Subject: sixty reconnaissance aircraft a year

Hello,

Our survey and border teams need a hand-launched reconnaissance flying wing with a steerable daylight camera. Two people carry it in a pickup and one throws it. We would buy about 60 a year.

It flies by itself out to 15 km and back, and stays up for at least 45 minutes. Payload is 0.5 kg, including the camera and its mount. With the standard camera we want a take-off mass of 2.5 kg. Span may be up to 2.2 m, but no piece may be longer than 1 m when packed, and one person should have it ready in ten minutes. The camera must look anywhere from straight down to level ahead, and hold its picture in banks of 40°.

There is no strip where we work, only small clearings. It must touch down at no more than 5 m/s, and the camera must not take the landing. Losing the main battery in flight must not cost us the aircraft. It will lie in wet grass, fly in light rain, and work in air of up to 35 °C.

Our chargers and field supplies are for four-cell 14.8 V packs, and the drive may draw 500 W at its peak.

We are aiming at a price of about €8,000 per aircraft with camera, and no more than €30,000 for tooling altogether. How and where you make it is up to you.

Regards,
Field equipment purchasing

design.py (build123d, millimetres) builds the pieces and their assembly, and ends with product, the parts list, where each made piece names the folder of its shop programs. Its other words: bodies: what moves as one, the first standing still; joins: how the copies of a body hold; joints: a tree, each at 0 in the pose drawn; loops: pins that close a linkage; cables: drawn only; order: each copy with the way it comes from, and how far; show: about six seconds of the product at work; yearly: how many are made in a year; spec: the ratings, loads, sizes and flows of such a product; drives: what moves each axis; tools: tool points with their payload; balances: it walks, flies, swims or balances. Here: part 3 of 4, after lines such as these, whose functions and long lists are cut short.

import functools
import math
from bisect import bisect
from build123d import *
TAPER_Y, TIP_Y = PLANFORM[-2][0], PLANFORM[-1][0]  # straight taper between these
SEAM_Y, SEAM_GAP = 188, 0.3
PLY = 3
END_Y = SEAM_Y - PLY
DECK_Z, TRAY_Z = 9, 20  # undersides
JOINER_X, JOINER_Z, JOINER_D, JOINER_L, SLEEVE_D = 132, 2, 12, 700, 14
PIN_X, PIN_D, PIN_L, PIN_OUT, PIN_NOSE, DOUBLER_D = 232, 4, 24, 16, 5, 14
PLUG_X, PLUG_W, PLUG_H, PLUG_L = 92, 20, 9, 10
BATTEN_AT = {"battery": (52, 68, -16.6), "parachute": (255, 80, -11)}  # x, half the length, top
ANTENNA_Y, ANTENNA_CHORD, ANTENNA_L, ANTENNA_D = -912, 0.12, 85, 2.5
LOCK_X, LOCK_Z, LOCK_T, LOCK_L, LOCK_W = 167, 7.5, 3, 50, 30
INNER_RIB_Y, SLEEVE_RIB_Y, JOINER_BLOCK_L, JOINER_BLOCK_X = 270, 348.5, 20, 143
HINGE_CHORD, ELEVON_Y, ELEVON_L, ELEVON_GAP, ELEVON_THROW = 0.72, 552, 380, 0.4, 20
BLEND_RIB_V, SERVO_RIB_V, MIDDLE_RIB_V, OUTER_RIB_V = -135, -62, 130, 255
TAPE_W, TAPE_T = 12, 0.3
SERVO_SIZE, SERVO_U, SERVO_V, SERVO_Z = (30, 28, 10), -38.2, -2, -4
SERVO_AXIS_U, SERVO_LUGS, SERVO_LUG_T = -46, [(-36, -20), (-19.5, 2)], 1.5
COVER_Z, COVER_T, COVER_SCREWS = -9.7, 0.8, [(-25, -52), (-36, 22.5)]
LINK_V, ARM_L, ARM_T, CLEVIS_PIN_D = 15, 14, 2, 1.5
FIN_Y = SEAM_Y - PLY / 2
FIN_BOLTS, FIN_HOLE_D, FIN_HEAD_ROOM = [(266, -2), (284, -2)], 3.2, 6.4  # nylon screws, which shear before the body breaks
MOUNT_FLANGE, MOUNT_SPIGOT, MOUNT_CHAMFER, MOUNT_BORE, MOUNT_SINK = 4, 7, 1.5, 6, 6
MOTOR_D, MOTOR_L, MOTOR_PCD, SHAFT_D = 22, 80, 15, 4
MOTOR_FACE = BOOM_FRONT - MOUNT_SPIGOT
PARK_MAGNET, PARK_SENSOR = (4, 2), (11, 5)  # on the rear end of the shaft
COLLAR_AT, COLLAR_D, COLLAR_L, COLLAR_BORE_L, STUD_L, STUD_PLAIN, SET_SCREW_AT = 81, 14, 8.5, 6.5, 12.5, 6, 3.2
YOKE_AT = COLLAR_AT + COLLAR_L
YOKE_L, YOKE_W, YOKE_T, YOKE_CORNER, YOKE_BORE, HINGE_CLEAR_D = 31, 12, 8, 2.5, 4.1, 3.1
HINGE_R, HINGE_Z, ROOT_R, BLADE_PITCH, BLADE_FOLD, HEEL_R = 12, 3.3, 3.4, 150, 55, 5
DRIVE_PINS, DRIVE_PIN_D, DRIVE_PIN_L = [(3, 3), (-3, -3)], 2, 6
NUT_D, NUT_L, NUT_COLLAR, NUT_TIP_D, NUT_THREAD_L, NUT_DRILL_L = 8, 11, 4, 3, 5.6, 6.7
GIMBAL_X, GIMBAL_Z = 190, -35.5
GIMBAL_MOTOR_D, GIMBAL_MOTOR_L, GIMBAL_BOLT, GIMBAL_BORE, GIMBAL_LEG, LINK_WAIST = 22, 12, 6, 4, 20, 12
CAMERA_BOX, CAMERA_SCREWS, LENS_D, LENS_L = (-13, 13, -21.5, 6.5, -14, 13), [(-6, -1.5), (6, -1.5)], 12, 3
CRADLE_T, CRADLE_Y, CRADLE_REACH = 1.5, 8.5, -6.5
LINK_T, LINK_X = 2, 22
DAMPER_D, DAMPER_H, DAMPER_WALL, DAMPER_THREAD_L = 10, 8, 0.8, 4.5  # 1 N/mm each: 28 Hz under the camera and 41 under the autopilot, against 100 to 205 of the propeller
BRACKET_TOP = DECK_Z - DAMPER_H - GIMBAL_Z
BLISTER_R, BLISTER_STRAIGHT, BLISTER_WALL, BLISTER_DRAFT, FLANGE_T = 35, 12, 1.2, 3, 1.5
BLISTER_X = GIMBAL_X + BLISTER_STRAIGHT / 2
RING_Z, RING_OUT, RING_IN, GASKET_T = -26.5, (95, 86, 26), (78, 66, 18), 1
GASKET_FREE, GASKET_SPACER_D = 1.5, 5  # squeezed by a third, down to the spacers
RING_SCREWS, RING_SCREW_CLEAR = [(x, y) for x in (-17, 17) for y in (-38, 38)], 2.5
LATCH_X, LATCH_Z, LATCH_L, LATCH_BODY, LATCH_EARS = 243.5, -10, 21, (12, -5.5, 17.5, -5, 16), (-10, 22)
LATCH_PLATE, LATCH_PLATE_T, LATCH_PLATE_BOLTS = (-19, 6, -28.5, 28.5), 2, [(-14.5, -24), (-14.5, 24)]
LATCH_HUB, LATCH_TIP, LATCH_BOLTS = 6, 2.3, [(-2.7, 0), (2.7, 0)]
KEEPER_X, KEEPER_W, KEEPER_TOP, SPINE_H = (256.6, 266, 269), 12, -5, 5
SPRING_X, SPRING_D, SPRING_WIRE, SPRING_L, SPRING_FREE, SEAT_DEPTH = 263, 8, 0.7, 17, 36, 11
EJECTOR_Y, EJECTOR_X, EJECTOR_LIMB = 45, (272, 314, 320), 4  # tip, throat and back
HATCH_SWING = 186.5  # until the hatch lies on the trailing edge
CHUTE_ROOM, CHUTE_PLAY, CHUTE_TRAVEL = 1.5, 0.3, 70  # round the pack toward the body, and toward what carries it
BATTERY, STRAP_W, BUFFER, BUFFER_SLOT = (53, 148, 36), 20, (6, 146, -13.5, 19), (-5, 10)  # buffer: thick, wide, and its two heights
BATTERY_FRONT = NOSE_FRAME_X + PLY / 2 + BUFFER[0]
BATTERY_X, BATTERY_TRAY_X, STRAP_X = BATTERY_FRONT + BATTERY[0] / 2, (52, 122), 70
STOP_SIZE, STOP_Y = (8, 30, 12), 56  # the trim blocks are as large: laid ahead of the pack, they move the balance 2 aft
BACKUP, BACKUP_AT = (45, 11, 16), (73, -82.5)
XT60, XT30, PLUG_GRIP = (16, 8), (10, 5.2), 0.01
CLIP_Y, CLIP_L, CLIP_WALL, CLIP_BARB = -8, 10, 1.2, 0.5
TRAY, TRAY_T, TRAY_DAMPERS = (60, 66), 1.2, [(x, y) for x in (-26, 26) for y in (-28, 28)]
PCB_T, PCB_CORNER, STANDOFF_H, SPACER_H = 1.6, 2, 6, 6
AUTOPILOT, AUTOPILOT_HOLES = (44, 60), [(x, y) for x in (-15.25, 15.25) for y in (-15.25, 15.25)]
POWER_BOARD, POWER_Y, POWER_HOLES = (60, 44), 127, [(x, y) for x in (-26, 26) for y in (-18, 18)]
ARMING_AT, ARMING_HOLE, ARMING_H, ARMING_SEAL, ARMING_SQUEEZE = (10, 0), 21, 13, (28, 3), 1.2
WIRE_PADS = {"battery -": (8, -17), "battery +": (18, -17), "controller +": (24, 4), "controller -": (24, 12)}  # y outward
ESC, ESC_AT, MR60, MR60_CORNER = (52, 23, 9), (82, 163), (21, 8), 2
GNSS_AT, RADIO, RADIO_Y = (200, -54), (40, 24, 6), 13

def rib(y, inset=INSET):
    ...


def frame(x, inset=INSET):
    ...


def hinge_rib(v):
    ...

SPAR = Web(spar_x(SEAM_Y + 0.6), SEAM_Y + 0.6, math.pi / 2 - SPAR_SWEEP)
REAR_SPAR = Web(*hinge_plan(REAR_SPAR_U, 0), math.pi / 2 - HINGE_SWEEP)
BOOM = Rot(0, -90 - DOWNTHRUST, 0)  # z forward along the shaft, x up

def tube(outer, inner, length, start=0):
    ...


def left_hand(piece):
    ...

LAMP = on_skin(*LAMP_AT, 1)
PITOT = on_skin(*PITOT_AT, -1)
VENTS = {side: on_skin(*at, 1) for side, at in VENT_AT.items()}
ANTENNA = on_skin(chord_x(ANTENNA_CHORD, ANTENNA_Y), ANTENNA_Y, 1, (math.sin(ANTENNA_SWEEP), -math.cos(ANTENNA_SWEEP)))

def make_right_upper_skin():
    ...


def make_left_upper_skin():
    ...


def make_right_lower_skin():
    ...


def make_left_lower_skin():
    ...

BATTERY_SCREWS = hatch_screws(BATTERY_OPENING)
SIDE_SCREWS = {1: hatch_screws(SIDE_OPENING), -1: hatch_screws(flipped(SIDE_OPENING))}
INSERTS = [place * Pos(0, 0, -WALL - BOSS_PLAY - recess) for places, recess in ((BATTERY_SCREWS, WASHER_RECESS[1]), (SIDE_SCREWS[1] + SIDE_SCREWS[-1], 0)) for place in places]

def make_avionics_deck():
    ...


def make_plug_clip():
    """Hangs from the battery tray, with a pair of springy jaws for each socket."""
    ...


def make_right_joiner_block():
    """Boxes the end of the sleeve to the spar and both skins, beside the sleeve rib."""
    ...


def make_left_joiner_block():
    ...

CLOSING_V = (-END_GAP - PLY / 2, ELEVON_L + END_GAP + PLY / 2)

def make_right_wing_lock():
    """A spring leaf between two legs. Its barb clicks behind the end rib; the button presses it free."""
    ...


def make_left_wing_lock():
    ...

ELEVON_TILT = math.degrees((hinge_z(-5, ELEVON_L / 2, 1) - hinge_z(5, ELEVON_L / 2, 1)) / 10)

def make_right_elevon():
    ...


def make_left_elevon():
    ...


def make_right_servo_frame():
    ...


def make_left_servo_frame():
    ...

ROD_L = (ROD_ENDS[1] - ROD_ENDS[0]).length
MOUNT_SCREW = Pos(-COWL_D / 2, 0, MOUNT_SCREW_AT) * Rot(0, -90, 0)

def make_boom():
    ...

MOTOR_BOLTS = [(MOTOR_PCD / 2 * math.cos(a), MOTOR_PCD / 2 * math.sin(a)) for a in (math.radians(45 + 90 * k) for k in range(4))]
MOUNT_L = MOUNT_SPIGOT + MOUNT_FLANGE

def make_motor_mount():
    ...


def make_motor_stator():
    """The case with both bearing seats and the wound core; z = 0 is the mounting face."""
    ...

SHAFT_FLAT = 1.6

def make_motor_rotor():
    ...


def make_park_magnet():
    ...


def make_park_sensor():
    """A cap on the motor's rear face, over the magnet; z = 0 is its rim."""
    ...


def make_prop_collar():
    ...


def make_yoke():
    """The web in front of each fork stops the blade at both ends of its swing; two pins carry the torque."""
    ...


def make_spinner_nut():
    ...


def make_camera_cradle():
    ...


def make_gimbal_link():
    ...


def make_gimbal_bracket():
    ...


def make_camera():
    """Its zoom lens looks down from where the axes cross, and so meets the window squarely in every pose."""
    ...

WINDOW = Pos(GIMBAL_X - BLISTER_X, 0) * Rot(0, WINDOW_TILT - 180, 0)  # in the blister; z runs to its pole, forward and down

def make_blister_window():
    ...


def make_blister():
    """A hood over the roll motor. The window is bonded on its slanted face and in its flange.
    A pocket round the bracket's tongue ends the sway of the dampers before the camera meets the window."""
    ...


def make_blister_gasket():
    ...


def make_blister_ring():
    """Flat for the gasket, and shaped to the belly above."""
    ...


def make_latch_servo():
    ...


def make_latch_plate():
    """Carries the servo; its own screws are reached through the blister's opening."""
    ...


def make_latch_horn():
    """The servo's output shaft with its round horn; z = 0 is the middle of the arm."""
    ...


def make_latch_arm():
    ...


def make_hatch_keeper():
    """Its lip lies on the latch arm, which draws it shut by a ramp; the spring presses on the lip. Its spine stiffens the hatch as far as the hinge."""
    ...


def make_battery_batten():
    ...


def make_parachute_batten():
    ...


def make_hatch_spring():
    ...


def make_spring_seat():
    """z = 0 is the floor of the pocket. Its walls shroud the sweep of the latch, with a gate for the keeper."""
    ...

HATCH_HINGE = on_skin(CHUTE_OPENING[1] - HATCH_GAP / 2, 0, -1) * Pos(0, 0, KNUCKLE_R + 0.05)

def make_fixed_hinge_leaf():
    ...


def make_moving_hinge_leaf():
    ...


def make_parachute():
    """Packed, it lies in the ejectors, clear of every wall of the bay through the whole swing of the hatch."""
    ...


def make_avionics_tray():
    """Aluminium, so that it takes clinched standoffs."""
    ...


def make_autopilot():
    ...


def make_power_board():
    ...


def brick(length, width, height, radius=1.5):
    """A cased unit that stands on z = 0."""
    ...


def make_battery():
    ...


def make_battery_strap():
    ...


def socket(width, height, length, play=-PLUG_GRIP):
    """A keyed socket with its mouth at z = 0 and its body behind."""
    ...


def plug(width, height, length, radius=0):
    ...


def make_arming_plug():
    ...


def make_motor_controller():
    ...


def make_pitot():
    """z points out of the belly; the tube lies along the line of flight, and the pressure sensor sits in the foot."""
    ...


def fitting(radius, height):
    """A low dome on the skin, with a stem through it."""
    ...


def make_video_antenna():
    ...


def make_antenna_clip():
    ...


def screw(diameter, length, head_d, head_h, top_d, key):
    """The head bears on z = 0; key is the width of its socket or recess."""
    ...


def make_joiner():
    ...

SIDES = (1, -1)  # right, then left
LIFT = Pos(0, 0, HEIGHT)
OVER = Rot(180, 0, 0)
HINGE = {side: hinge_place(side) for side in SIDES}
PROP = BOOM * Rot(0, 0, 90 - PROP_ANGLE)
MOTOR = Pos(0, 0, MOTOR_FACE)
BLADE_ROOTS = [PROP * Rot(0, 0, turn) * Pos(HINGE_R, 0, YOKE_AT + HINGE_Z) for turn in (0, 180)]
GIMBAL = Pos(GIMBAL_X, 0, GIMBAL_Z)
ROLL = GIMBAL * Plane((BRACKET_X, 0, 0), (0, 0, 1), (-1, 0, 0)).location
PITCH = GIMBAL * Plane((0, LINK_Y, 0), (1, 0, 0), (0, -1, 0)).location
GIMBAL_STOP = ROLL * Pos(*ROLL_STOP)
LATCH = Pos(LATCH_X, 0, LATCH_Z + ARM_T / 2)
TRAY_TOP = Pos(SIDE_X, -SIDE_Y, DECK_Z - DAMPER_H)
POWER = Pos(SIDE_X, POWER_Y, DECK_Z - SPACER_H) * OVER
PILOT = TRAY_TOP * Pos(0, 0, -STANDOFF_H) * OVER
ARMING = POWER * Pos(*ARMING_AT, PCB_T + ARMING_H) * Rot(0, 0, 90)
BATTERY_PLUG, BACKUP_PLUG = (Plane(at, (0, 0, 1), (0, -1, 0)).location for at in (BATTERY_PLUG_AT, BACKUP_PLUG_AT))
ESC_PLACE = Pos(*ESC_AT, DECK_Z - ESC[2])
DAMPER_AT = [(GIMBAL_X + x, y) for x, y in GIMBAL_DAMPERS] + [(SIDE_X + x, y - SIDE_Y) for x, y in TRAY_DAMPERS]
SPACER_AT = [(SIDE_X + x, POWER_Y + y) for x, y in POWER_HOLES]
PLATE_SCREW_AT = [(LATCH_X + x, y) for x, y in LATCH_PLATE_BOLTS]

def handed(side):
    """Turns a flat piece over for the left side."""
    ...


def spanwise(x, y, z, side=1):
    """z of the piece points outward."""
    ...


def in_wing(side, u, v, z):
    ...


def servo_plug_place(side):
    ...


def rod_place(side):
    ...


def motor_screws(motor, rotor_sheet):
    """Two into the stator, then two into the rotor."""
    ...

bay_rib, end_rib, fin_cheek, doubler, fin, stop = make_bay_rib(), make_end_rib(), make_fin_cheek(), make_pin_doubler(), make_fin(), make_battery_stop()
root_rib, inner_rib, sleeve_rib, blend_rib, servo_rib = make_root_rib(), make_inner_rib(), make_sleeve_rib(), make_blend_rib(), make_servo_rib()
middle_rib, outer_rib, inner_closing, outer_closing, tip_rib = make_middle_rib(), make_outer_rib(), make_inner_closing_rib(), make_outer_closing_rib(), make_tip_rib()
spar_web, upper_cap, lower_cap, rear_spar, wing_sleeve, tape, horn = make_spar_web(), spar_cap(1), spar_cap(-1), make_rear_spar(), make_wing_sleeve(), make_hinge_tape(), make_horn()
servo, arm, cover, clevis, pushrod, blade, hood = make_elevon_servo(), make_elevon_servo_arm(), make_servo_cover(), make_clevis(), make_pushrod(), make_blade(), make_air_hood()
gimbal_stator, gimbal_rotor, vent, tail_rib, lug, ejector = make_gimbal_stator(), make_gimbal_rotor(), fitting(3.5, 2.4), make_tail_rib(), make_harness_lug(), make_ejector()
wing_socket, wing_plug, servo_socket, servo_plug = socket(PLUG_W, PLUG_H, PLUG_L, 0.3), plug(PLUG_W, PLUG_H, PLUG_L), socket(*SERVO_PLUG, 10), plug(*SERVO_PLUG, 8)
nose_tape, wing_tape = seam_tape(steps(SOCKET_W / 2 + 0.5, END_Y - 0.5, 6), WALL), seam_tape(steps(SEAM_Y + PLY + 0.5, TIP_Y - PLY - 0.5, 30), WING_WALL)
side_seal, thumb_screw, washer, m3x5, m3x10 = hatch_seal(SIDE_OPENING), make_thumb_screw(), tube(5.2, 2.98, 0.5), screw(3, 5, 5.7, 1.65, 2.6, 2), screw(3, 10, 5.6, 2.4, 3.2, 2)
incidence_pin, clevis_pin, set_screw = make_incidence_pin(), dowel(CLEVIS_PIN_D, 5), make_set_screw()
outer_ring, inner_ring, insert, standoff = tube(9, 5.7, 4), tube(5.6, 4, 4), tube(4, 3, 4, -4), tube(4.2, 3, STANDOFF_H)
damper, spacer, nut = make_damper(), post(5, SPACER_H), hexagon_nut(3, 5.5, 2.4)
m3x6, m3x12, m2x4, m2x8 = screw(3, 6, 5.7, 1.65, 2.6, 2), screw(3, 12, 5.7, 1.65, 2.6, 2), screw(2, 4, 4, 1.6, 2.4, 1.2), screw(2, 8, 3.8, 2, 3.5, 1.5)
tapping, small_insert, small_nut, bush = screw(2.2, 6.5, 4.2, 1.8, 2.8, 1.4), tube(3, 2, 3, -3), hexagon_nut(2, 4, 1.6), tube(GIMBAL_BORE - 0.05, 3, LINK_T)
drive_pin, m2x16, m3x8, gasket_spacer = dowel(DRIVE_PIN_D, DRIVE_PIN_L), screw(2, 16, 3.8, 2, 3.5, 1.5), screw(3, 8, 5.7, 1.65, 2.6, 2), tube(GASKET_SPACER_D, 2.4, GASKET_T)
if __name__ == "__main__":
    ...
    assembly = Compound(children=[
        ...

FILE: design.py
        Pos(0, 0, DECK_Z + PLY / 2) * OVER * make_avionics_deck(),  # Avionics deck-1
        spanwise(JOINER_X, 0, JOINER_Z) * tube(SLEEVE_D, JOINER_D + 0.1, 2 * SEAM_Y, -SEAM_Y),  # Centre sleeve-1
        spanwise(JOINER_X, 0, JOINER_Z) * make_joiner(),  # Joiner-1
        *[rib(FIN_Y).place(side) * fin for side in SIDES],  # Fin
        *[spanwise(x, SEAM_Y, z, side) * m3x10 for x, z in FIN_BOLTS for side in SIDES],  # Fin screw
        *[spanwise(x, END_Y - PLY, z, side) * OVER * nut for x, z in FIN_BOLTS for side in SIDES],  # Fin nut
        Location() * make_right_upper_skin(),  # Right upper skin-1
        Location() * make_left_upper_skin(),  # Left upper skin-1
        Location() * make_right_lower_skin(),  # Right lower skin-1
        Location() * make_left_lower_skin(),  # Left lower skin-1
        Location() * wing_tape,  # Right wing tape-1
        Location() * left_hand(wing_tape),  # Left wing tape-1
        Location() * make_right_joiner_block(),  # Right joiner block-1
        Location() * make_left_joiner_block(),  # Left joiner block-1
        *[rib(SEAM_Y + PLY / 2).place(side) * root_rib for side in SIDES],  # Root rib
        *[rib(INNER_RIB_Y).place(side) * inner_rib for side in SIDES],  # Inner rib
        *[rib(SLEEVE_RIB_Y).place(side) * sleeve_rib for side in SIDES],  # Sleeve rib
        *[hinge_rib(BLEND_RIB_V).place(side) * blend_rib for side in SIDES],  # Blend rib
        *[hinge_rib(SERVO_RIB_V).place(side) * servo_rib for side in SIDES],  # Servo rib
        *[hinge_rib(MIDDLE_RIB_V).place(side) * middle_rib for side in SIDES],  # Middle rib
        *[hinge_rib(OUTER_RIB_V).place(side) * outer_rib for side in SIDES],  # Outer rib
        *[hinge_rib(CLOSING_V[0]).place(side) * inner_closing for side in SIDES],  # Inner closing rib
        *[hinge_rib(CLOSING_V[1]).place(side) * outer_closing for side in SIDES],  # Outer closing rib
        *[rib(TIP_Y - PLY / 2).place(side) * tip_rib for side in SIDES],  # Tip rib
        *[SPAR.place(side) * spar_web for side in SIDES],  # Spar web
        *[SPAR.place(side) * upper_cap for side in SIDES],  # Upper spar cap
        *[SPAR.place(side) * lower_cap for side in SIDES],  # Lower spar cap
        *[REAR_SPAR.place(side) * rear_spar for side in SIDES],  # Rear spar
        *[spanwise(JOINER_X, SEAM_Y, JOINER_Z, side) * wing_sleeve for side in SIDES],  # Wing sleeve
        *[spanwise(PIN_X, SEAM_Y - PIN_OUT, JOINER_Z, side) * incidence_pin for side in SIDES],  # Incidence pin
        Pos(LOCK_X, 0, LOCK_Z) * make_right_wing_lock(),  # Right wing lock-1
        Pos(LOCK_X, 0, LOCK_Z) * make_left_wing_lock(),  # Left wing lock-1
        *[spanwise(PLUG_X, SEAM_Y, JOINER_Z, side) * wing_socket for side in SIDES],  # Wing socket
        *[spanwise(PLUG_X, SEAM_Y, JOINER_Z, side) * wing_plug for side in SIDES],  # Wing plug
        *[VENTS[side] * vent for side in SIDES],  # Wing vent
        HINGE[1] * Rot(0, ELEVON_TILT, 0) * make_right_elevon(),  # Right elevon-1
        HINGE[-1] * Rot(0, ELEVON_TILT, 0) * make_left_elevon(),  # Left elevon-1
        *[in_wing(side, 0, ELEVON_L / 2, TAPE_T / 2) * Rot(0, ELEVON_TILT, 0) * tape for side in SIDES],  # Hinge tape
        *[in_wing(side, 0, LINK_V, 0) * Rot(90, 0, 0) * horn for side in SIDES],  # Horn
        HINGE[1] * make_right_servo_frame(),  # Right servo frame-1
        HINGE[-1] * make_left_servo_frame(),  # Left servo frame-1
        *[in_wing(side, 0, 0, SERVO_Z) * handed(side) * servo for side in SIDES],  # Elevon servo
        *[servo_plug_place(side) * servo_socket for side in SIDES],  # Servo socket
        *[servo_plug_place(side) * servo_plug for side in SIDES],  # Servo plug
        *[in_wing(side, SERVO_AXIS_U, LINK_V, SERVO_Z) * Plane((0, 0, 0), (0, 0, -1), (0, -side, 0)).location * arm for side in SIDES],  # Servo arm
        *[in_wing(side, *at, SERVO_Z + SERVO_LUG_T / 2) * OVER * small_insert for at in SERVO_LUGS for side in SIDES],  # Servo insert
        *[in_wing(side, *at, SERVO_Z - SERVO_LUG_T / 2) * OVER * m2x4 for at in SERVO_LUGS for side in SIDES],  # Servo screw
        *[in_wing(side, 0, 0, COVER_Z - COVER_T / 2) * handed(side) * cover for side in SIDES],  # Servo cover
        *[in_wing(side, *at, COVER_Z - COVER_T) * OVER * tapping for at in COVER_SCREWS for side in SIDES],  # Cover screw
        *[rod_place(side) * Rot(0, 90, 0) * pushrod for side in SIDES],  # Pushrod
        *[rod_place(side) * Pos(end * ROD_L, 0, 0) * Rot(0, 0, 180 * end) * clevis for end in (0, 1) for side in SIDES],  # Clevis
        *[rod_place(side) * Pos(end * ROD_L, 2.5, 0) * Rot(90, 0, 0) * clevis_pin for end in (0, 1) for side in SIDES],  # Clevis pin
        BOOM * make_boom(),  # Boom-1
        BOOM * MOTOR * make_motor_mount(),  # Motor mount-1
        BOOM * MOUNT_SCREW * screw(2.5, 6, 4.7, 1.4, 2.2, 1.5),  # Mount screw-1
        BOOM * MOTOR * make_motor_stator(),  # Motor stator-1
        PROP * MOTOR * make_motor_rotor(),  # Motor rotor-1
        PROP * MOTOR * Pos(0, 0, -MOTOR_L - PARK_MAGNET[1]) * make_park_magnet(),  # Park magnet-1
        BOOM * MOTOR * Pos(0, 0, -MOTOR_L) * make_park_sensor(),  # Park sensor-1
        *[BOOM * MOTOR * Pos(0, 0, z) * outer_ring for z in (-4, -MOTOR_L)],  # Bearing outer ring
        *[BOOM * MOTOR * Pos(0, 0, z) * inner_ring for z in (-4, -MOTOR_L)],  # Bearing inner ring
        *[BOOM * MOTOR * Pos(x, y, MOUNT_L - MOUNT_SINK) * m2x8 for x, y in MOTOR_BOLTS],  # Motor screw
        PROP * Pos(0, 0, COLLAR_AT) * make_prop_collar(),  # Prop collar-1
        *[PROP * Pos(0, 0, COLLAR_AT + SET_SCREW_AT) * Rot(90 * way, 0, 0) * Pos(0, 0, SHAFT_FLAT + 4) * set_screw for way in (-1, 1)],  # Set screw
        *[PROP * Pos(x, y, YOKE_AT - DRIVE_PIN_L / 2) * drive_pin for x, y in DRIVE_PINS],  # Drive pin
        PROP * Pos(0, 0, YOKE_AT) * make_yoke(),  # Yoke-1
        *[root * blade for root in BLADE_ROOTS],  # Blade
        *[root * Rot(90, 0, 0) * Pos(0, 0, YOKE_W / 2) * m3x12 for root in BLADE_ROOTS],  # Blade screw
        PROP * Pos(0, 0, YOKE_AT + YOKE_T) * make_spinner_nut(),  # Spinner nut-1
        GIMBAL * Pos(0, 0, BRACKET_TOP) * OVER * make_gimbal_bracket(),  # Gimbal bracket-1
        PITCH * Pos(0, 0, -LINK_T) * make_gimbal_link(),  # Gimbal link-1
        PITCH * Pos(0, 0, GIMBAL_MOTOR_L) * Rot(0, 0, 90) * make_camera_cradle(),  # Camera cradle-1
        *[motor * gimbal_stator for motor in (ROLL, PITCH)],  # Gimbal stator
        *[motor * Rot(0, 0, 90) * gimbal_rotor for motor in (ROLL, PITCH)],  # Gimbal rotor
        *[place * m2x4 for place in motor_screws(ROLL, LINK_T) + motor_screws(PITCH, CRADLE_T)],  # Gimbal screw
        *[motor * Pos(0, 0, z) * bush for motor in (ROLL, PITCH) for z in (-LINK_T, GIMBAL_MOTOR_L)],  # Cable bush
        GIMBAL_STOP * Pos(0, 0, -LINK_T) * OVER * m2x16,  # Stop screw-1
        GIMBAL_STOP * small_nut,  # Stop nut-1
        GIMBAL * make_camera(),  # Camera-1
        *[GIMBAL * Pos(x, y, CAMERA_BOX[5] + CRADLE_T) * m2x4 for x, y in CAMERA_SCREWS],  # Camera screw
        GIMBAL * Pos(-2, 0, BRACKET_TOP) * brick(26, 24, 6),  # Gimbal controller-1
        Pos(BLISTER_X, 0, RING_Z) * make_blister_ring(),  # Blister ring-1
        Pos(BLISTER_X, 0, RING_Z - GASKET_T + GASKET_FREE / 2) * make_blister_gasket(),  # Blister gasket-1
        *[Pos(BLISTER_X + x, y, RING_Z - GASKET_T) * gasket_spacer for x, y in RING_SCREWS],  # Gasket spacer
        Pos(BLISTER_X, 0, GIMBAL_Z) * make_blister(),  # Blister-1
        Pos(BLISTER_X, 0, GIMBAL_Z) * WINDOW * make_blister_window(),  # Blister window-1
        *[Pos(BLISTER_X + x, y, RING_Z - GASKET_T - FLANGE_T) * OVER * tapping for x, y in RING_SCREWS],  # Blister screw
        *[Pos(x, y, DECK_Z) * damper for x, y in DAMPER_AT],  # Damper
        *[Pos(x, y, DECK_Z) * spacer for x, y in SPACER_AT],  # Spacer
        *[Pos(x, y, DECK_Z + PLY) * nut for x, y in DAMPER_AT + SPACER_AT + PLATE_SCREW_AT],  # Deck nut
        *[Pos(x, y, DECK_Z - DAMPER_H - (LINK_T if k < 4 else TRAY_T)) * OVER * m3x5 for k, (x, y) in enumerate(DAMPER_AT)],  # Damper screw
        TRAY_TOP * Pos(0, 0, -TRAY_T / 2) * make_avionics_tray(),  # Avionics tray-1
        *[TRAY_TOP * Pos(x, y) * OVER * standoff for x, y in AUTOPILOT_HOLES],  # Standoff
        PILOT * make_autopilot(),  # Autopilot-1
        POWER * make_power_board(),  # Power board-1
        *[place * Pos(x, y, PCB_T) * m3x6 for place, bolts in ((PILOT, AUTOPILOT_HOLES), (POWER, POWER_HOLES)) for x, y in bolts],  # Board screw
        TRAY_TOP * Pos(0, -RADIO_Y) * brick(*RADIO),  # Data radio-1
        TRAY_TOP * Pos(0, RADIO_Y) * brick(*RADIO),  # Video transmitter-1
        Pos(*GNSS_AT, DECK_Z - 8) * brick(25, 25, 8, 3),  # Satellite receiver-1
        spanwise(56, END_Y - 1, JOINER_Z, -1) * brick(44, 10, 1),  # Data antenna-1
        ANTENNA * make_video_antenna(),  # Video antenna-1
        ANTENNA * Pos(ANTENNA_L / 2, 0, 0) * make_antenna_clip(),  # Antenna clip-1
        PITOT * make_pitot(),  # Pitot probe-1
        LAMP * fitting(3, 1.2),  # Status lamp-1
        ESC_PLACE * make_motor_controller(),  # Motor controller-1
        ESC_PLACE * Plane((-ESC[0] / 2, 0, ESC[2] / 2), (0, 1, 0), (-1, 0, 0)).location * plug(*MR60, 10, MR60_CORNER),  # Motor plug-1
        ARMING * socket(*XT60, ARMING_H),  # Arming socket-1
        ARMING * make_arming_plug(),  # Arming plug-1

        Pos(BATTERY_X, 0, TRAY_Z) * make_battery(),  # Battery-1
        frame(STRAP_X).place() * Pos(0, TRAY_Z) * make_battery_strap(),  # Battery strap-1
        *[Pos(BATTERY_FRONT + BATTERY[0] + STOP_SIZE[0], side * STOP_Y, TRAY_Z - STOP_SIZE[2] / 2) * stop for side in SIDES],  # Battery stop
        *[Pos(BATTERY_FRONT + BATTERY[0], side * STOP_Y, TRAY_Z - STOP_SIZE[2] / 2) * stop for side in SIDES],  # Trim block
        Pos(0, CLIP_Y) * make_plug_clip(),  # Plug clip-1
        BATTERY_PLUG * socket(*XT60, 16),  # Battery socket-1
        BATTERY_PLUG * plug(*XT60, 16),  # Battery plug-1
        Pos(*BACKUP_AT, TRAY_Z - BACKUP[2]) * brick(*BACKUP),  # Backup battery-1
        BACKUP_PLUG * socket(*XT30, 10),  # Backup socket-1
        BACKUP_PLUG * plug(*XT30, 10),  # Backup plug-1
        Pos(LATCH_X, 0, 0) * make_latch_servo(),  # Latch servo-1
        LATCH * make_latch_horn(),  # Latch horn-1
        LATCH * make_latch_arm(),  # Latch arm-1
        *[LATCH * Pos(x, y, -ARM_T / 2) * OVER * m2x4 for x, y in LATCH_BOLTS],  # Arm screw
        Pos(LATCH_X, 0, DECK_Z - LATCH_PLATE_T / 2) * make_latch_plate(),  # Latch plate-1
        *[Pos(LATCH_X, y, DECK_Z - LATCH_PLATE_T - 2) * OVER * m2x4 for y in LATCH_EARS],  # Latch screw
        *[Pos(x, y, DECK_Z - LATCH_PLATE_T) * OVER * m3x8 for x, y in PLATE_SCREW_AT],  # Plate screw
        frame(BATTEN_AT["battery"][0]).place() * make_battery_batten(),  # Battery batten-1
        frame(BATTEN_AT["parachute"][0]).place() * make_parachute_batten(),  # Parachute batten-1
        Location() * make_hatch_keeper(),  # Hatch keeper-1
        *[rib(EJECTOR_Y).place(side) * ejector for side in SIDES],  # Ejector
        Pos(SPRING_X, 0, KEEPER_TOP) * make_hatch_spring(),  # Hatch spring-1
        Pos(SPRING_X, 0, KEEPER_TOP + SPRING_L) * make_spring_seat(),  # Spring seat-1
        HATCH_HINGE * make_fixed_hinge_leaf(),  # Fixed hinge leaf-1
        HATCH_HINGE * make_moving_hinge_leaf(),  # Moving hinge leaf-1
        Location() * make_parachute(),  # Parachute-1
    ])
    assembly.locate(LIFT)


# ================================================================ the product
def point(place=Location(), *at):
    return [round(v, 3) for v in (LIFT * place * Pos(*at or (0, 0, 0))).position]


def way(place, *direction):
    return [round(v, 6) for v in (place * Pos(*direction)).position - place.position]


def copies(name, *numbers):
    return [f"{name}-{n}" for n in numbers]


def run(name, count):
    return copies(name, *range(1, count + 1))


def made(material, finish, *names):
    return {name: {"folder": name.lower().replace(" ", "_"), "material": material, "finish": finish} for name in names}


def bought(what, finish, material, grams, **more):
    return {"bought": what, "finish": finish, "material": material, "grams": grams, **more}


def thread(d, pitch, start, end, male=False):
    return {"male": male, "d": d, "pitch": pitch, "from": list(start), "to": list(end)}


def glued(name, *others):
    return [[name, other, "glue"] for other in others]


def put(names, direction, travel, **more):
    return {"put": [names] if isinstance(names, str) else names, "from": list(direction), "travel": travel, **more}


def screwed(name, places, first=1, travel=14):
    """Each screw comes along its own axis."""
    return [put(f"{name}-{first + k}", way(place, 0, 0, 1), travel) for k, place in enumerate(places)]


def cable(diameter, finish, *points):
    """Points are (x, y, z) on the airframe, or (body, x, y, z)."""
    bodies = [p[0] if len(p) == 4 else "airframe" for p in points]
    spots = [Vector(*p[-3:]) for p in points]
    legs = [(b - a).normalized() for a, b in zip(spots, spots[1:])]
    ways = [legs[0], *[(a + b).normalized() for a, b in zip(legs, legs[1:])], legs[-1]]
    return {"d": diameter, "finish": finish, "through": [[body, point(Pos(spot)), [round(v, 4) for v in heading]] for body, spot, heading in zip(bodies, spots, ways)]}


WHITE = "#f1f2f5 plastic"
UP, DOWN, AFT, AHEAD = (0, 0, 1), (0, 0, -1), (1, 0, 0), (-1, 0, 0)
FORWARD, BACKWARD = way(BOOM, 0, 0, 1), way(BOOM, 0, 0, -1)
HAND, NUMBER = {1: "Right", -1: "Left"}, {1: 1, -1: 2}
MOTOR_NAME = "cased brushless outrunner motor 22 x 80, potted windings, coated core and magnets, 950 rpm/V, 14.8 V, 500 W peak"
SERVO_NAME = "wing servo 30 x 28 x 10, metal gears 250:1, ball race, 6 V 0.5 N m"
GIMBAL_NAME = "gimbal motor 22 x 12, hollow shaft, two ball bearings, magnetic encoder, 12 V 0.06 N m"
LATCH_NAME = "micro servo 23 x 12 x 21, metal gears, round horn, 5 V 0.3 N m"
HINGE_NAME = "nylon pin hinge 30 x 20"
WING_RIBS = ["Root rib", "Inner rib", "Sleeve rib", "Blend rib", "Servo rib", "Middle rib", "Outer rib", "Inner closing rib", "Outer closing rib", "Tip rib"]
FRAMES = ["Boom socket-1", "Nose frame-1", "Main frame-1", "Rear frame-1", "Tail frame-1", *run("Tail rib", 2), *run("Bay rib", 2), *run("End rib", 2)]
SILLS, SEALS = ([f"{hatch_name} {piece}-1" for hatch_name in ("Battery", "Right", "Left")] for piece in ("sill", "seal"))
GRIPS, NOSE_TAPES = ([f"{hand} {piece}-1" for hand in HAND.values()] for piece in ("grip", "nose tape"))

PIECES = {
    **made("ASA", WHITE, "Upper shell", "Lower shell", "Right upper skin", "Left upper skin", "Right lower skin", "Left lower skin",
           "Battery hatch", "Right hatch", "Left hatch", "Parachute hatch", "Blister ring", "Blister", "Air hood", "Right grip", "Left grip"),
    **made("cedar", "#f1f2f5 paint", "Right elevon", "Left elevon"),
    **made("ASA", "dark grey plastic", "Battery sill", "Right sill", "Left sill", "Boom socket", "Right joiner block", "Left joiner block",
           "Right servo frame", "Left servo frame", "Hatch keeper", "Spring seat"),
    **made("PETG", "#d9dbdc plastic", "Right wing lock", "Left wing lock", "Plug clip"),
    **made("plywood", "plywood", "Battery buffer", "Nose frame", "Main frame", "Rear frame", "Tail frame", "Tail rib", "Bay rib", "End rib", "Fin cheek", "Pin doubler", "Battery tray",
           "Camera deck", "Power deck", "Avionics deck", "Root rib", "Inner rib", "Sleeve rib", "Spar web", "Battery batten", "Parachute batten", "Ejector"),
    **made("foam", "#f1f2f5 foam", "Blend rib", "Servo rib", "Middle rib", "Outer rib", "Inner closing rib", "Outer closing rib", "Tip rib", "Rear spar"),  # rigid PVC foam, routed; not a soft one
    **made("plywood", "#f1f2f5 paint", "Fin"),
    **made("phenolic laminate", WHITE, "Horn", "Servo cover"),
    **made("aluminium 6061-T6", "#f1f2f5 paint", "Boom"),
    **made("brass C360", "copper", "Motor mount"),
    **made("steel C45", "blackened steel", "Prop collar"),
    **made("aluminium 7075-T6", "aluminium", "Yoke", "Spinner nut"),
    **made("aluminium 5052-H32", "black anodised aluminium", "Gimbal bracket", "Gimbal link", "Camera cradle"),
    **made("aluminium 5052-H32", "aluminium", "Avionics tray", "Latch arm", "Latch plate", "Harness lug"),
    **made("foam", "black foam", "Blister gasket", "Arming seal", "Battery stop"),
    "Trim block": {"folder": "battery_stop", "material": "foam", "finish": "#d8402a foam"},
    **made("stainless steel 304", "stainless steel", "Hatch spring"),  # follows the keeper for its first 19 with 9 N, then stays in its seat
    **made("FR4", "green", "Autopilot", "Power board"),
    "Joiner": bought("carbon tube 12 x 10 x 700", "black plastic", "carbon fibre", 37),
    "Centre sleeve": bought("glass-epoxy sleeve tube 14 x 12.1 x 376", "#c9c58f plastic", "glass fibre", 26),
    "Wing sleeve": bought("glass-epoxy sleeve tube 14 x 12.1 x 164, one end closed", "#c9c58f plastic", "glass fibre", 12),
    **dict.fromkeys(("Upper spar cap", "Lower spar cap"), bought("pultruded carbon strip 3 x 1", "black plastic", "carbon fibre", 4)),
    **dict.fromkeys(("Right nose tape", "Left nose tape"), bought("glass tape 25 x 0.3, laid in epoxy", "#c9c58f plastic", "glass fibre", 2, flexible=True)),
    **dict.fromkeys(("Right wing tape", "Left wing tape"), bought("glass tape 20 x 0.3, laid in epoxy", "#c9c58f plastic", "glass fibre", 8, flexible=True)),
    "Battery seal": bought("adhesive closed-cell foam tape 2.2 x 1", "black foam", "foam", 0.2),
    **dict.fromkeys(("Right seal", "Left seal"), bought("adhesive closed-cell foam tape 2.2 x 1", "black foam", "foam", 0.1)),
    "Thumb screw": bought("knurled thumb screw M3 x 7", "aluminium", "aluminium 6061-T6", 0.6, threads=[thread(3, 0.5, (0, 0, 0), (0, 0, -7), True)]),
    "Retaining washer": bought("nylon retaining washer M3, 5.2 x 0.5", WHITE, "PA6", 0.01),
    "Incidence pin": bought("bullet-nosed locating pin 4 x 24", "stainless steel", "stainless steel 303", 2.1),
    "Blister window": bought("optical dome 66 x 1, concentric, hard-coated", "clear", "PC", 6.5),
    "Pushrod": bought("carbon tube 3 x 2", "black plastic", "carbon fibre", 0.2),
    "Clevis": bought("aluminium clevis for 3 mm tube", "aluminium", "aluminium 6061-T6", 0.4),
    "Hinge tape": bought("aramid hinge tape 12 x 0.3", WHITE, "fabric", 1, flexible=True),
    "Fin screw": bought("nylon pan head screw M3 x 10", WHITE, "PA6", 0.14, threads=[thread(3, 0.5, (0, 0, 0), (0, 0, -10), True)]),
    "Wing vent": bought("adhesive membrane vent 7 mm", "#b9bab6 plastic", "PA6", 0.2),
    "Wing socket": bought("blind-mate socket, 3 poles 5 A and one coaxial contact", "green plastic", "PBT-GF30", 2),
    "Wing plug": bought("blind-mate plug, 3 poles 5 A and one coaxial contact", "green plastic", "PBT-GF30", 2),
    "Elevon servo": bought(SERVO_NAME, "red anodised aluminium", "aluminium 6061-T6", 21),
    "Servo arm": bought(SERVO_NAME, "black plastic", "PA6-GF30", 2),
    "Servo socket": bought("keyed three-pole cable socket, 3 A", "black plastic", "PA6", 0.5),
    "Servo plug": bought("keyed three-pole cable plug, 3 A", "black plastic", "PA6", 0.5),
    "Latch servo": bought(LATCH_NAME, "blue plastic", "PA6-GF30", 12),
    "Latch horn": bought(LATCH_NAME, "aluminium", "aluminium 6061-T6", 1, threads=[thread(2, 0.4, (x, y, ARM_T / 2), (x, y, 1.5 * ARM_T)) for x, y in LATCH_BOLTS]),
    "Cable bush": bought("nylon cable bush 4 x 3 x 2", WHITE, "PA6", 0.02),
    "Motor stator": bought(MOTOR_NAME, "copper", "steel C45", 92, threads=[thread(2, 0.4, (x, y, 0), (x, y, -4.5)) for x, y in MOTOR_BOLTS]),
    "Motor rotor": bought(MOTOR_NAME, "steel", "steel C45", 66),
    "Park magnet": bought("encoder magnet 4 x 2, N35SH, diametrically magnetised", "chrome", "magnet NdFeB", 0.2),
    "Park sensor": bought("magnetic angle sensor potted in a cap 11 x 5, with plug lead, 5 V 10 mA", "black plastic", "PA6", 1),
    "Blade": bought("folding propeller blade 9.5 x 6, carbon-filled nylon, 6 mm root with stop heel", "#45434d plastic", "PA6-GF30", 4),
    "Gimbal stator": bought(GIMBAL_NAME, "black anodised aluminium", "aluminium 6061-T6", 12, threads=[thread(2, 0.4, (0, k, 0), (0, k, 3)) for k in (-GIMBAL_BOLT, GIMBAL_BOLT)]),
    "Gimbal rotor": bought(GIMBAL_NAME, "steel", "steel C45", 9, threads=[thread(2, 0.4, (0, k, GIMBAL_MOTOR_L), (0, k, GIMBAL_MOTOR_L - 3)) for k in (-GIMBAL_BOLT, GIMBAL_BOLT)]),
    "Camera": bought("daylight camera module with zoom lens and inertial sensor, 5 V 2 W", "dark grey paint", "aluminium 6061-T6", 45,
                     threads=[thread(2, 0.4, (x, y, CAMERA_BOX[5]), (x, y, CAMERA_BOX[5] - 4)) for x, y in CAMERA_SCREWS]),
    "Gimbal controller": bought("two-axis gimbal controller with inertial sensor, 8 to 17 V 1.5 A", "black plastic", "ABS", 8),
    "Damper": bought("hollow silicone ball mount 10 x 8, M3 male-female, 1 N/mm", "blue rubber", "silicone", 1.2,
                     threads=[thread(3, 0.5, (0, 0, 0), (0, 0, 6), True), thread(3, 0.5, (0, 0, -DAMPER_H), (0, 0, DAMPER_THREAD_L - DAMPER_H))]),
    "Spacer": bought("spacer 5 x 6, M3 male-female", "brass", "brass C360", 1, threads=[thread(3, 0.5, (0, 0, 0), (0, 0, 6), True), thread(3, 0.5, (0, 0, -SPACER_H), (0, 0, 5.5 - SPACER_H))]),
    "Data radio": bought("L-band half-duplex data radio, 5 V 2 W", "aluminium", "aluminium 6061-T6", 14),
    "Video transmitter": bought("S-band video transmitter, 7 to 17 V 3 W", "blue anodised aluminium", "aluminium 6061-T6", 14),
    "Satellite receiver": bought("GNSS receiver with patch antenna and compass, 5 V 0.2 W", "#d8c9a8 plastic", "ABS", 14),
    "Data antenna": bought("adhesive L-band strip antenna 44 x 10", "black plastic", "FR4", 1),
    "Video antenna": bought("S-band rod antenna 2.5 x 85 with elbow foot", "#b4b4bc plastic", "PA6", 2),
    "Antenna clip": bought("adhesive saddle for 2.5 mm", "#dcdad2 plastic", "PA6", 0.1),
    "Pitot probe": bought("pitot-static probe with digital pressure sensor, 5 V", "aluminium", "aluminium 6061-T6", 6),
    "Status lamp": bought("panel LED 6 mm, 3.3 V 10 mA", "#c4c6c8 plastic", "PC", 0.3),
    "Motor controller": bought("brushless controller with brake, propeller parking, power limit and MR60 socket, 14.8 V 50 A", "blue plastic", "aluminium 6061-T6", 32),
    "Motor plug": bought("MR60 three-pole plug, 60 A peak", "yellow plastic", "PA6", 5),
    "Arming socket": bought("XT60 board socket, 60 A", "yellow plastic", "PA6", 4),
    "Arming plug": bought("XT60 arming loop plug, 60 A", "red plastic", "PA6", 6),
    "Battery": bought("lithium-polymer pack 4S 14.8 V 6.6 Ah with protection and thermistor", "blue plastic", "PVC", 620),
    "Backup battery": bought("lithium-polymer pack 2S 7.4 V 0.3 Ah with protection and thermistor", "blue plastic", "PVC", 18),
    "Battery strap": bought("hook-and-loop strap 20 mm", "black fabric", "fabric", 5),
    "Battery socket": bought("XT60 cable socket, 60 A", "yellow plastic", "PA6", 4),
    "Battery plug": bought("XT60 cable plug, 60 A", "yellow plastic", "PA6", 4),
    "Backup socket": bought("XT30 cable socket, 30 A", "yellow plastic", "PA6", 1),
    "Backup plug": bought("XT30 cable plug, 30 A", "yellow plastic", "PA6", 1),
    "Gasket spacer": bought("nylon spacer 5 x 2.4 x 1", WHITE, "PA6", 0.02),
    "Fixed hinge leaf": bought(HINGE_NAME, WHITE, "PA6", 0.5),
    "Moving hinge leaf": bought(HINGE_NAME, WHITE, "PA6", 0.3),
    "Parachute": bought("annular parachute 1.25 m with pulled-down apex, Cd 2.2, ripstop nylon, packed with its lines", "orange fabric", "fabric", 75),  # 4.1 m/s, and 4.3 at full payload
    **{name: {"bought": standard} for name, standard in {
        "Insert": "INSERT M3x4", "Hatch screw": "ISO7380 M3x6", "Damper screw": "ISO7380 M3x5", "Board screw": "ISO7380 M3x6", "Deck nut": "ISO4032 M3",
        "Standoff": "STANDOFF M3x6", "Fin nut": "ISO4032 M3", "Clevis pin": "ISO2338 1.5x5", "Servo insert": "INSERT M2x3", "Servo screw": "ISO7045 M2x4",
        "Latch screw": "ISO7045 M2x4", "Plate screw": "ISO7380 M3x8", "Stop screw": "ISO4762 M2x16", "Stop nut": "ISO4032 M2", "Drive pin": "ISO2338 2x6", "Arm screw": "ISO7045 M2x4",
        "Cover screw": "TAPPING 2.2x6.5", "Blister screw": "TAPPING 2.2x6.5", "Mount screw": "ISO7380 M2.5x6", "Motor screw": "ISO4762 M2x8", "Set screw": "ISO4026 M3x4",
        "Blade screw": "ISO7380 M3x12", "Gimbal screw": "ISO7045 M2x4", "Camera screw": "ISO7045 M2x4", "Bearing outer ring": "BEARING 684", "Bearing inner ring": "BEARING 684",
    }.items()},
}
PIECES["Prop collar"]["threads"] = [thread(4, 0.7, (0, 0, COLLAR_L + STUD_PLAIN), (0, 0, COLLAR_L + STUD_L), True)]
PIECES["Spinner nut"]["threads"] = [thread(4, 0.7, (0, 0, 0), (0, 0, NUT_THREAD_L))]

BODIES = {
    "airframe": [],
    "propeller": ["Motor rotor-1", "Park magnet-1", *run("Bearing inner ring", 2), "Prop collar-1", *run("Set screw", 2), *run("Drive pin", 2), "Yoke-1", *run("Blade screw", 2), "Spinner nut-1"],
    "blade 1": ["Blade-1"],
    "blade 2": ["Blade-2"],
    "roll stage": ["Gimbal rotor-1", "Gimbal link-1", "Gimbal stator-2", *copies("Gimbal screw", 3, 4, 5, 6), *copies("Cable bush", 2, 3)],
    "camera": ["Gimbal rotor-2", "Camera cradle-1", "Camera-1", *copies("Gimbal screw", 7, 8), *run("Camera screw", 2), "Cable bush-4"],
    "latch": ["Latch horn-1", "Latch arm-1", *run("Arm screw", 2)],
    "hatch": ["Parachute hatch-1", "Hatch keeper-1", "Parachute batten-1", *run("Ejector", 2), "Moving hinge leaf-1"],
    "parachute": ["Parachute-1"],
}

JOINS = [
    *glued("Upper shell-1", "Lower shell-1", *FRAMES, *NOSE_TAPES, "Status lamp-1"),
    *glued("Lower shell-1", *FRAMES, *NOSE_TAPES, *SILLS, *GRIPS, "Blister ring-1", "Pitot probe-1", "Fixed hinge leaf-1"),
    *[[sill_copy, seal, "glue"] for sill_copy, seal in zip(SILLS, SEALS)],
    *glued("Main frame-1", *GRIPS, *run("Harness lug", 2)),
    *glued("Right hatch-1", *copies("Air hood", 1, 2), "Arming seal-1"),
    *glued("Left hatch-1", *copies("Air hood", 3, 4)),
    *glued("Blister ring-1", *run("Gasket spacer", 4)),
    *glued("Blister-1", "Blister window-1"),
    *glued("Boom socket-1", "Boom-1", "Nose frame-1"),
    *glued("Nose frame-1", "Battery buffer-1"),
    *glued("Battery tray-1", *run("Battery stop", 2), "Plug clip-1"),
    *glued("Motor rotor-1", "Park magnet-1"),
    *glued("Motor stator-1", "Park sensor-1"),
    *glued("Rear frame-1", "Camera deck-1", "Spring seat-1"),
    *glued("Tail frame-1", *run("Tail rib", 2)),
    *glued("Battery hatch-1", "Battery batten-1"),
    *glued("Parachute hatch-1", "Hatch keeper-1", "Parachute batten-1", *run("Ejector", 2), "Moving hinge leaf-1"),
    *glued("Parachute batten-1", "Hatch keeper-1"),
    *glued("Spring seat-1", "Hatch spring-1"),
    *glued("Left upper skin-1", "Video antenna-1", "Antenna clip-1"),
    *glued("End rib-2", "Data antenna-1"),
    *glued("Gimbal bracket-1", "Cable bush-1"),
    *glued("Gimbal link-1", *copies("Cable bush", 2, 3)),
    *glued("Camera cradle-1", "Cable bush-4"),
    *glued("Prop collar-1", *run("Drive pin", 2)),
    # the nuts are captive, since the shell covers them
    *glued("Camera deck-1", *copies("Deck nut", 1, 2, 3, 4, 13, 14)),
    *glued("Avionics deck-1", *copies("Deck nut", 5, 6, 7, 8)),
    *glued("Power deck-1", *copies("Deck nut", 9, 10, 11, 12)),
    # a thread locker that a key undoes; the screws of servos, boards and camera mount get it too
    *glued("Yoke-1", *run("Blade screw", 2)),
    *glued("Prop collar-1", *run("Set screw", 2), "Spinner nut-1"),
    *glued("Motor stator-1", *run("Motor screw", 4)),
    *glued("Motor mount-1", "Mount screw-1"),
    *glued("Latch horn-1", *run("Arm screw", 2)),
    # adhesive tape that peels off, and hook-and-loop under the backup pack and the trim blocks
    *glued("Avionics tray-1", "Data radio-1", "Video transmitter-1"),
    *glued("Camera deck-1", "Satellite receiver-1"),
    *glued("Power deck-1", "Motor controller-1"),
    *glued("Gimbal bracket-1", "Gimbal controller-1"),
    *glued("Battery tray-1", "Backup battery-1", *run("Trim block", 2)),
    *[[f"Insert-{k + 1}", SILLS[k // 4], "press"] for k in range(len(INSERTS))],  # melted in
    *[[f"Retaining washer-{n}", f"Thumb screw-{n}", "press"] for n in range(1, 5)],
    *[[name, "Plug clip-1", "snap"] for name in ("Battery socket-1", "Backup socket-1")],
    *[[f"Standoff-{n}", "Avionics tray-1", "press"] for n in range(1, 5)],
    *[[f"Bearing outer ring-{n}", "Motor stator-1", "press"] for n in (1, 2)],
    *[[f"Bearing inner ring-{n}", "Motor rotor-1", "press"] for n in (1, 2)],
    ["Arming socket-1", "Power board-1", "solder"],
    # mated by hand and held by their sprung contacts
    ["Arming plug-1", "Arming socket-1", "press"],
    ["Battery plug-1", "Battery socket-1", "press"],
    ["Backup plug-1", "Backup socket-1", "press"],
    ["Motor plug-1", "Motor controller-1", "press"],
    # the strap is threaded through the tray and bonded to it before the shell is closed; it opens under the pack
    ["Battery strap-1", "Battery tray-1", "glue"],
    ["Battery strap-1", "Battery-1", "tie"],
]

JOINTS = [
    {"name": "propeller", "type": "hinge", "on": "airframe", "moves": "propeller", "at": point(BOOM * MOTOR), "axis": FORWARD},
    *[{"name": f"blade {n}", "type": "hinge", "on": "propeller", "moves": f"blade {n}", "at": point(root), "axis": way(root, 0, 1, 0), "range": [0, BLADE_FOLD], "holds_by": "load"}  # spin opens it, the airflow folds it
      for n, root in enumerate(BLADE_ROOTS, 1)],
    {"name": "camera roll", "type": "hinge", "on": "airframe", "moves": "roll stage", "at": point(ROLL), "axis": [1, 0, 0], "range": [-45, 45]},
    {"name": "camera pitch", "type": "hinge", "on": "roll stage", "moves": "camera", "at": point(PITCH), "axis": [0, 1, 0], "range": [0, 90]},
    {"name": "latch", "type": "hinge", "on": "airframe", "moves": "latch", "at": point(LATCH), "axis": [0, 0, -1], "range": [0, 90]},
    {"name": "hatch", "type": "hinge", "on": "airframe", "moves": "hatch", "at": point(HATCH_HINGE), "axis": [0, -1, 0], "range": [0, HATCH_SWING], "after": {"latch": 90},
     "holds_by": ["Hatch keeper-1", "Latch arm-1"]},
    {"name": "parachute", "type": "slide", "on": "hatch", "moves": "parachute", "at": point(Pos(EJECTOR_X[0], 0, 0)), "axis": list(AHEAD), "range": [0, CHUTE_TRAVEL], "comes_out": True,
     "after": {"latch": 90, "hatch": 180}, "holds_by": "load"},  # its own swing and the airflow throw it out of the ejectors, which then point aft
]

DRIVES = [
    {"joint": "propeller", "by": ["Motor stator-1", "Motor rotor-1"], "rated": 0.2, "peak": 0.33, "speed": 74000},  # 34 A at peak; 0.29 N m give 19 N of static thrust
    {"joint": "camera roll", "by": ["Gimbal stator-1", "Gimbal rotor-1"], "rated": 0.03, "peak": 0.06, "speed": 300},
    {"joint": "camera pitch", "by": ["Gimbal stator-2", "Gimbal rotor-2"], "rated": 0.03, "peak": 0.06, "speed": 300},
    {"joint": "latch", "by": ["Latch servo-1", "Latch horn-1"], "rated": 0.2, "peak": 0.3, "speed": 400},
]

LOOPS, WING_STEPS, WING_FITTING = [], [], []
for side in SIDES:
    hand, n, name = HAND[side], NUMBER[side], HAND[side].lower()
    upper, lower, elevon, lock, servo_frame, seam, joiner_block = (f"{hand} {piece}-1" for piece in ("upper skin", "lower skin", "elevon", "wing lock", "servo frame", "wing tape", "joiner block"))
    own = lambda *pieces: [f"{piece}-{n}" for piece in pieces]
    both = lambda piece: copies(piece, n, n + 2)
    axis, outward, inward = way(HINGE[side], 0, 1, 0), (0, side, 0), (0, -side, 0)
    along_spar, to_plug = way(SPAR.place(side), 1, 0, 0), way(servo_plug_place(side), 0, 0, 8)
    below, behind = way(HINGE[side], 0, 0, -1), way(HINGE[side], 1, 0, 0)
    BODIES |= {f"{name} elevon": [elevon, *own("Horn")], f"{name} servo arm": own("Servo arm"), f"{name} pushrod": [*own("Pushrod"), *both("Clevis"), *both("Clevis pin")]}
    JOINTS += [
        {"name": f"{name} servo", "type": "hinge", "on": "airframe", "moves": f"{name} servo arm", "at": point(in_wing(side, SERVO_AXIS_U, LINK_V, SERVO_Z)), "axis": axis, "range": [-ELEVON_THROW, ELEVON_THROW]},
        {"name": f"{name} clevis", "type": "hinge", "on": f"{name} servo arm", "moves": f"{name} pushrod", "at": point(rod_place(side)), "axis": axis},
        {"name": f"{name} elevon", "type": "hinge", "on": "airframe", "moves": f"{name} elevon", "at": point(in_wing(side, 0, ELEVON_L / 2, 0)), "axis": axis, "flexes": f"Hinge tape-{n}"},
    ]
    LOOPS += [{"between": [f"{name} pushrod", f"{name} elevon"], "at": point(rod_place(side), ROD_L, 0, 0), "axis": axis}]
    DRIVES += [{"joint": f"{name} servo", "by": own("Elevon servo", "Servo arm"), "rated": 0.3, "peak": 0.5, "speed": 400}]
    JOINS += [
        *glued(f"Bay rib-{n}", "Nose frame-1", "Main frame-1", "Rear frame-1", "Tail frame-1", "Battery tray-1", "Camera deck-1", "Centre sleeve-1", f"Harness lug-{n}"),
        *glued("Power deck-1" if side > 0 else "Avionics deck-1", *own("Bay rib", "End rib")),
        *glued(f"End rib-{n}", "Main frame-1", "Rear frame-1", "Centre sleeve-1", *own("Fin cheek", "Pin doubler", "Wing socket")),
        *glued(f"Fin cheek-{n}", *both("Fin nut")),
        *glued(upper, lower, seam, joiner_block, *own(*WING_RIBS, "Upper spar cap", "Rear spar", "Wing vent", "Hinge tape"), servo_frame),
        *glued(lower, seam, joiner_block, *own(*WING_RIBS, "Lower spar cap", "Rear spar")),
        *glued(f"Spar web-{n}", joiner_block, *own("Upper spar cap", "Lower spar cap", "Root rib", "Inner rib", "Sleeve rib", "Blend rib", "Servo rib", "Middle rib", "Outer rib", "Outer closing rib")),
        *glued(f"Wing sleeve-{n}", joiner_block, *own("Root rib", "Inner rib", "Sleeve rib")),
        *glued(f"Sleeve rib-{n}", joiner_block),
        *glued(servo_frame, f"Servo socket-{n}"),
        [*own("Servo plug", "Servo socket"), "press"],  # mated by hand
        *glued(f"Rear spar-{n}", *own("Servo rib", "Middle rib", "Outer rib", "Inner closing rib", "Outer closing rib")),
        *glued(f"Root rib-{n}", lock, *own("Incidence pin", "Wing plug"), f"Pin doubler-{n + 2}"),
        *glued(elevon, *own("Horn", "Hinge tape")),
        *glued(f"Pushrod-{n}", *both("Clevis")),
        *[[insert, servo_frame, "press"] for insert in both("Servo insert")],  # melted in
        *[[pin, fork, "press"] for pin, fork in zip(both("Clevis pin"), both("Clevis"))],
        [lock, f"End rib-{n}", "snap"],
    ]
    WING_STEPS += [
        {"group": f"{name} spar", "steps": [{"put": own("Spar web")}, put(own("Upper spar cap"), UP, 20), put(own("Lower spar cap"), DOWN, 20)]},
        {"group": f"{name} ribs", "steps": [
            {"put": own("Root rib")}, put(own("Wing sleeve"), outward, 20), put(own("Inner rib"), outward, 100), put(joiner_block, outward, 40), put(own("Sleeve rib"), outward, 20),
            put(f"@{name} spar", along_spar, 8, path=[[5 * v for v in along_spar], [-30, 0, 0]]), put([lock, f"Pin doubler-{n + 2}", *own("Wing plug")], outward, 20), put(own("Incidence pin"), inward, 20),
            put(own("Blend rib", "Servo rib", "Middle rib", "Outer rib", "Outer closing rib"), behind, 20), put(own("Rear spar"), UP, 20), put(own("Inner closing rib"), UP, 20)]},
        {"group": f"{name} rod", "steps": [{"put": own("Pushrod")}, put(f"Clevis-{n}", way(rod_place(side), -1, 0, 0), 10), put(f"Clevis-{n + 2}", way(rod_place(side), 1, 0, 0), 10)]},
        {"group": f"{name} flap", "steps": [{"put": [elevon]}, put(own("Horn"), below, 12)]},
        {"group": f"{name} wing", "steps": [
            {"put": [upper]}, put(seam, DOWN, 20), put(own("Wing vent"), way(VENTS[side], 0, 0, 1), 10),
            *([put("Video antenna-1", way(ANTENNA, 0, 0, 1), 10), put("Antenna clip-1", way(ANTENNA, 1, 0, 0), 60)] if side < 0 else []),
            put(f"@{name} ribs", DOWN, 60), put([servo_frame, *own("Tip rib")], DOWN, 30), put(both("Servo insert"), below, 15), put(own("Servo socket"), below, 15),
            put(lower, DOWN, 50),  # the leads from the wing's plug to the servo's socket and the antenna are laid before this
            put(own("Hinge tape"), UP, 10), put(f"@{name} flap", below, 20),
            put(own("Elevon servo", "Servo arm"), below, 25), put(both("Servo screw"), below, 15), put(own("Servo plug"), to_plug, 8, path=[to_plug, [20 * v for v in below]]),
            put(own("Servo cover"), below, 20), put(both("Cover screw"), below, 12),
            put(f"@{name} rod", below, 12), put(both("Clevis pin"), axis, 10)]},
    ]
    WING_FITTING += [put(own("Fin"), outward, 15), put(both("Fin screw"), outward, 15), put(f"@{name} wing", outward, 180)]

ORDER = [
    {"group": "latch", "steps": [
        {"put": ["Latch plate-1"]}, put(["Latch servo-1", "Latch horn-1"], DOWN, 15), put(run("Latch screw", 2), DOWN, 20), put("Latch arm-1", DOWN, 10), put(run("Arm screw", 2), DOWN, 10)]},
    {"group": "skeleton", "steps": [
        {"put": ["Bay rib-1"]}, put(["Nose frame-1", "Battery tray-1", "Camera deck-1"], (0, -1, 0), 15), put("Bay rib-2", (0, -1, 0), 15),
        put(["Main frame-1", "Rear frame-1", "Tail frame-1"], UP, 60), put(run("Tail rib", 2), AFT, 10), put("Power deck-1", (0, 1, 0), 110), put("Avionics deck-1", (0, -1, 0), 110),
        put("Centre sleeve-1", (0, 1, 0), 300), put("Harness lug-1", (0, 1, 0), 110), put("Harness lug-2", (0, -1, 0), 110),
        *[step for side, n in NUMBER.items() for step in (
            put(f"End rib-{n}", (0, side, 0), 15), put([f"Fin cheek-{n}", f"Pin doubler-{n}"], (0, -side, 0), 10),
            put(copies("Fin nut", n, n + 2), (0, -side, 0), 10), put(f"Wing socket-{n}", (0, side, 0), 15))],
        put("Boom socket-1", AHEAD, 20), put("Boom-1", FORWARD, 50), put("Battery buffer-1", DOWN, 45),
        put(run("Damper", 8) + run("Spacer", 4), DOWN, 40), put(run("Deck nut", 14), UP, 20),
        put(["Spring seat-1", "Data antenna-1", "Satellite receiver-1", "Plug clip-1", *run("Battery stop", 2)], DOWN, 50), put("Hatch spring-1", DOWN, 30),
        put("@latch", DOWN, 40), put(run("Plate screw", 2), DOWN, 30)]},
    {"group": "belly", "steps": [
        {"put": ["Lower shell-1"]}, put([*SILLS, *GRIPS], UP, 30), *screwed("Insert", INSERTS), put(SEALS, DOWN, 10),
        put("Blister ring-1", DOWN, 15), put(run("Gasket spacer", 4), DOWN, 10), put("Pitot probe-1", way(PITOT, 0, 0, 1), 15)]},
    {"group": "motor", "steps": [
        {"put": ["Motor stator-1", "Motor rotor-1"]}, put(["Bearing outer ring-1", "Bearing inner ring-1"], FORWARD, 30), put(["Bearing outer ring-2", "Bearing inner ring-2"], BACKWARD, 10),
        put("Motor mount-1", FORWARD, 25), put(run("Motor screw", 4), FORWARD, 20), put("Park magnet-1", BACKWARD, 10), put("Park sensor-1", BACKWARD, 10)]},
    {"group": "pitch drive", "steps": [
        {"put": ["Gimbal stator-2", "Gimbal rotor-2"]}, put("Camera cradle-1", (0, -1, 0), 10), put([*copies("Gimbal screw", 7, 8), "Cable bush-4"], (0, -1, 0), 20),
        put("Camera-1", DOWN, 30), put(run("Camera screw", 2), UP, 10)]},
    {"group": "gimbal", "steps": [
        {"put": ["Gimbal stator-1", "Gimbal rotor-1"]}, put("Gimbal link-1", AHEAD, 10), put([*copies("Gimbal screw", 3, 4), "Cable bush-2"], AHEAD, 10),
        put("@pitch drive", (0, -1, 0), 50), put([*copies("Gimbal screw", 5, 6), "Cable bush-3"], (0, 1, 0), 10),
        put("Gimbal bracket-1", AFT, 10), put([*copies("Gimbal screw", 1, 2), "Cable bush-1"], AFT, 10), put("Gimbal controller-1", UP, 10),
        put("Stop screw-1", AFT, 20), put("Stop nut-1", AHEAD, 16)]},
    {"group": "avionics", "steps": [
        {"put": ["Avionics tray-1"]}, put(run("Standoff", 4), UP, 10), put(["Data radio-1", "Video transmitter-1"], UP, 10), put("Autopilot-1", DOWN, 10), put(run("Board screw", 4), DOWN, 10)]},
    # the battery's socket and the motor controller are soldered to the power board on the bench; they go in with it, and that socket is led through the bay rib's window
    {"group": "power", "steps": [{"put": ["Power board-1"]}, put("Arming socket-1", DOWN, 10)]},
    {"group": "controller", "steps": [{"put": ["Motor controller-1"]}, put("Motor plug-1", AHEAD, 10)]},
    {"group": "lid", "steps": [
        {"put": ["Parachute hatch-1"]}, put("Parachute batten-1", UP, 10), put(["Hatch keeper-1", *run("Ejector", 2)], UP, 10), put(["Moving hinge leaf-1", "Fixed hinge leaf-1"], DOWN, 10),
        put("Parachute-1", AHEAD, CHUTE_TRAVEL + 5)]},
    {"group": "blister", "steps": [{"put": ["Blister-1"]}, put("Blister window-1", DOWN, 40)]},
    {"group": "right lid", "steps": [{"put": ["Right hatch-1"]}, put(copies("Air hood", 1, 2), DOWN, 10), put("Arming seal-1", UP, 10)]},
    {"group": "left lid", "steps": [{"put": ["Left hatch-1"]}, put(copies("Air hood", 3, 4), DOWN, 10)]},
    {"group": "battery lid", "steps": [{"put": ["Battery hatch-1"]}, put("Battery batten-1", UP, 10)]},
    {"group": "propeller", "steps": [
        {"put": ["Yoke-1"]}, put(run("Blade", 2), BACKWARD, 15), *screwed("Blade screw", [root * Rot(90, 0, 0) for root in BLADE_ROOTS], travel=16)]},
    *WING_STEPS,
    {"put": ["Upper shell-1"]}, put(NOSE_TAPES, DOWN, 30), put("Status lamp-1", way(LAMP, 0, 0, 1), 10), put("@skeleton", DOWN, 70), put("@belly", DOWN, 50),
    put("@motor", FORWARD, 100), put("Mount screw-1", way(BOOM, -1, 0, 0), 12),  # the motor's four screws are tightened now that the bore centres it
    put("@controller", DOWN, 50, path=[[0, 0, -7], [6, -12, 0], [0, 0, -40]]), put(["@gimbal", "@avionics", "@power"], DOWN, 50), put(run("Damper screw", 8) + copies("Board screw", 5, 6, 7, 8), DOWN, 80),
    put("Blister gasket-1", DOWN, 50), put("@blister", DOWN, 50), put(run("Blister screw", 4), DOWN, 45),
    put(["@right lid", "@left lid"], DOWN, 20), *screwed("Hatch screw", SIDE_SCREWS[1] + SIDE_SCREWS[-1]),
    put("@lid", DOWN, 45, aside=dict.fromkeys(BODIES["latch"], [0, -KEEPER_W, 0])),  # the latch is not pushed aside: its servo turns it open
    put("Joiner-1", (0, 1, 0), 560), *WING_FITTING,
    put("Backup battery-1", DOWN, 50, path=[[0, 8, 0], [0, 0, -50]]), put("Battery-1", DOWN, 50, path=[[4, 0, 0], [0, 0, -50]]), {"put": ["Battery strap-1"], "in_place": "threaded"},
    put([*run("Trim block", 2), "Battery socket-1", "Backup socket-1"], DOWN, 50), put(["Battery plug-1", "Backup plug-1"], (0, -1, 0), 8, path=[[0, -8, 0], [0, 0, -30]]),
    *screwed("Retaining washer", BATTERY_SCREWS), put("@battery lid", DOWN, 20), *screwed("Thumb screw", BATTERY_SCREWS),
    put("Prop collar-1", FORWARD, 15), put("Set screw-1", way(PROP, 0, 1, 0), 10), put("Set screw-2", way(PROP, 0, -1, 0), 10),
    put(run("Drive pin", 2), FORWARD, 15), put("@propeller", FORWARD, 20), put("Spinner nut-1", FORWARD, 10), put("Arming plug-1", DOWN, 25),
]


PADS = {name: tuple((POWER * Pos(x, -y, PCB_T + 1.6)).position) for name, (x, y) in WIRE_PADS.items()}


def motor_lead(k, finish):
    """The three leads leave their plug side by side, and run one above another along the buffer's slot into the boom."""
    s = 3.4 * k
    return cable(3.2, finish, (46, 163 + 1.9 * s, 4.5), (43, 162.5 + 1.8 * s, 4.5 + 0.2 * s), (36 - 0.4 * s, 155 + 1.2 * s, 4.5 + 0.6 * s), (34, 140, 4.5 + s), (38, 112, 4.5 + s), (42, 92, 3 + s),
                 (37.5, 81, 1.5 + s), (36, 72, 1 + s), (36, 20, 1 + s), (35.5, 9, 1 + s), (32.5, 1, 1 + s), (26, -5, 1 + s), (19, -7.4, 0.8 + s), (MOTOR_L - MOTOR_FACE, -7.6, 0.5 + s))


def servo_lead(across, *points):
    """Ground, 6 V and signal, side by side."""
    return [cable(1.1, finish, *[tuple(Vector(*p) + Vector(*across) * 1.15 * k) for p in points]) for k, finish in ((-1, "brown rubber"), (0, "red rubber"), (1, "orange rubber"))]
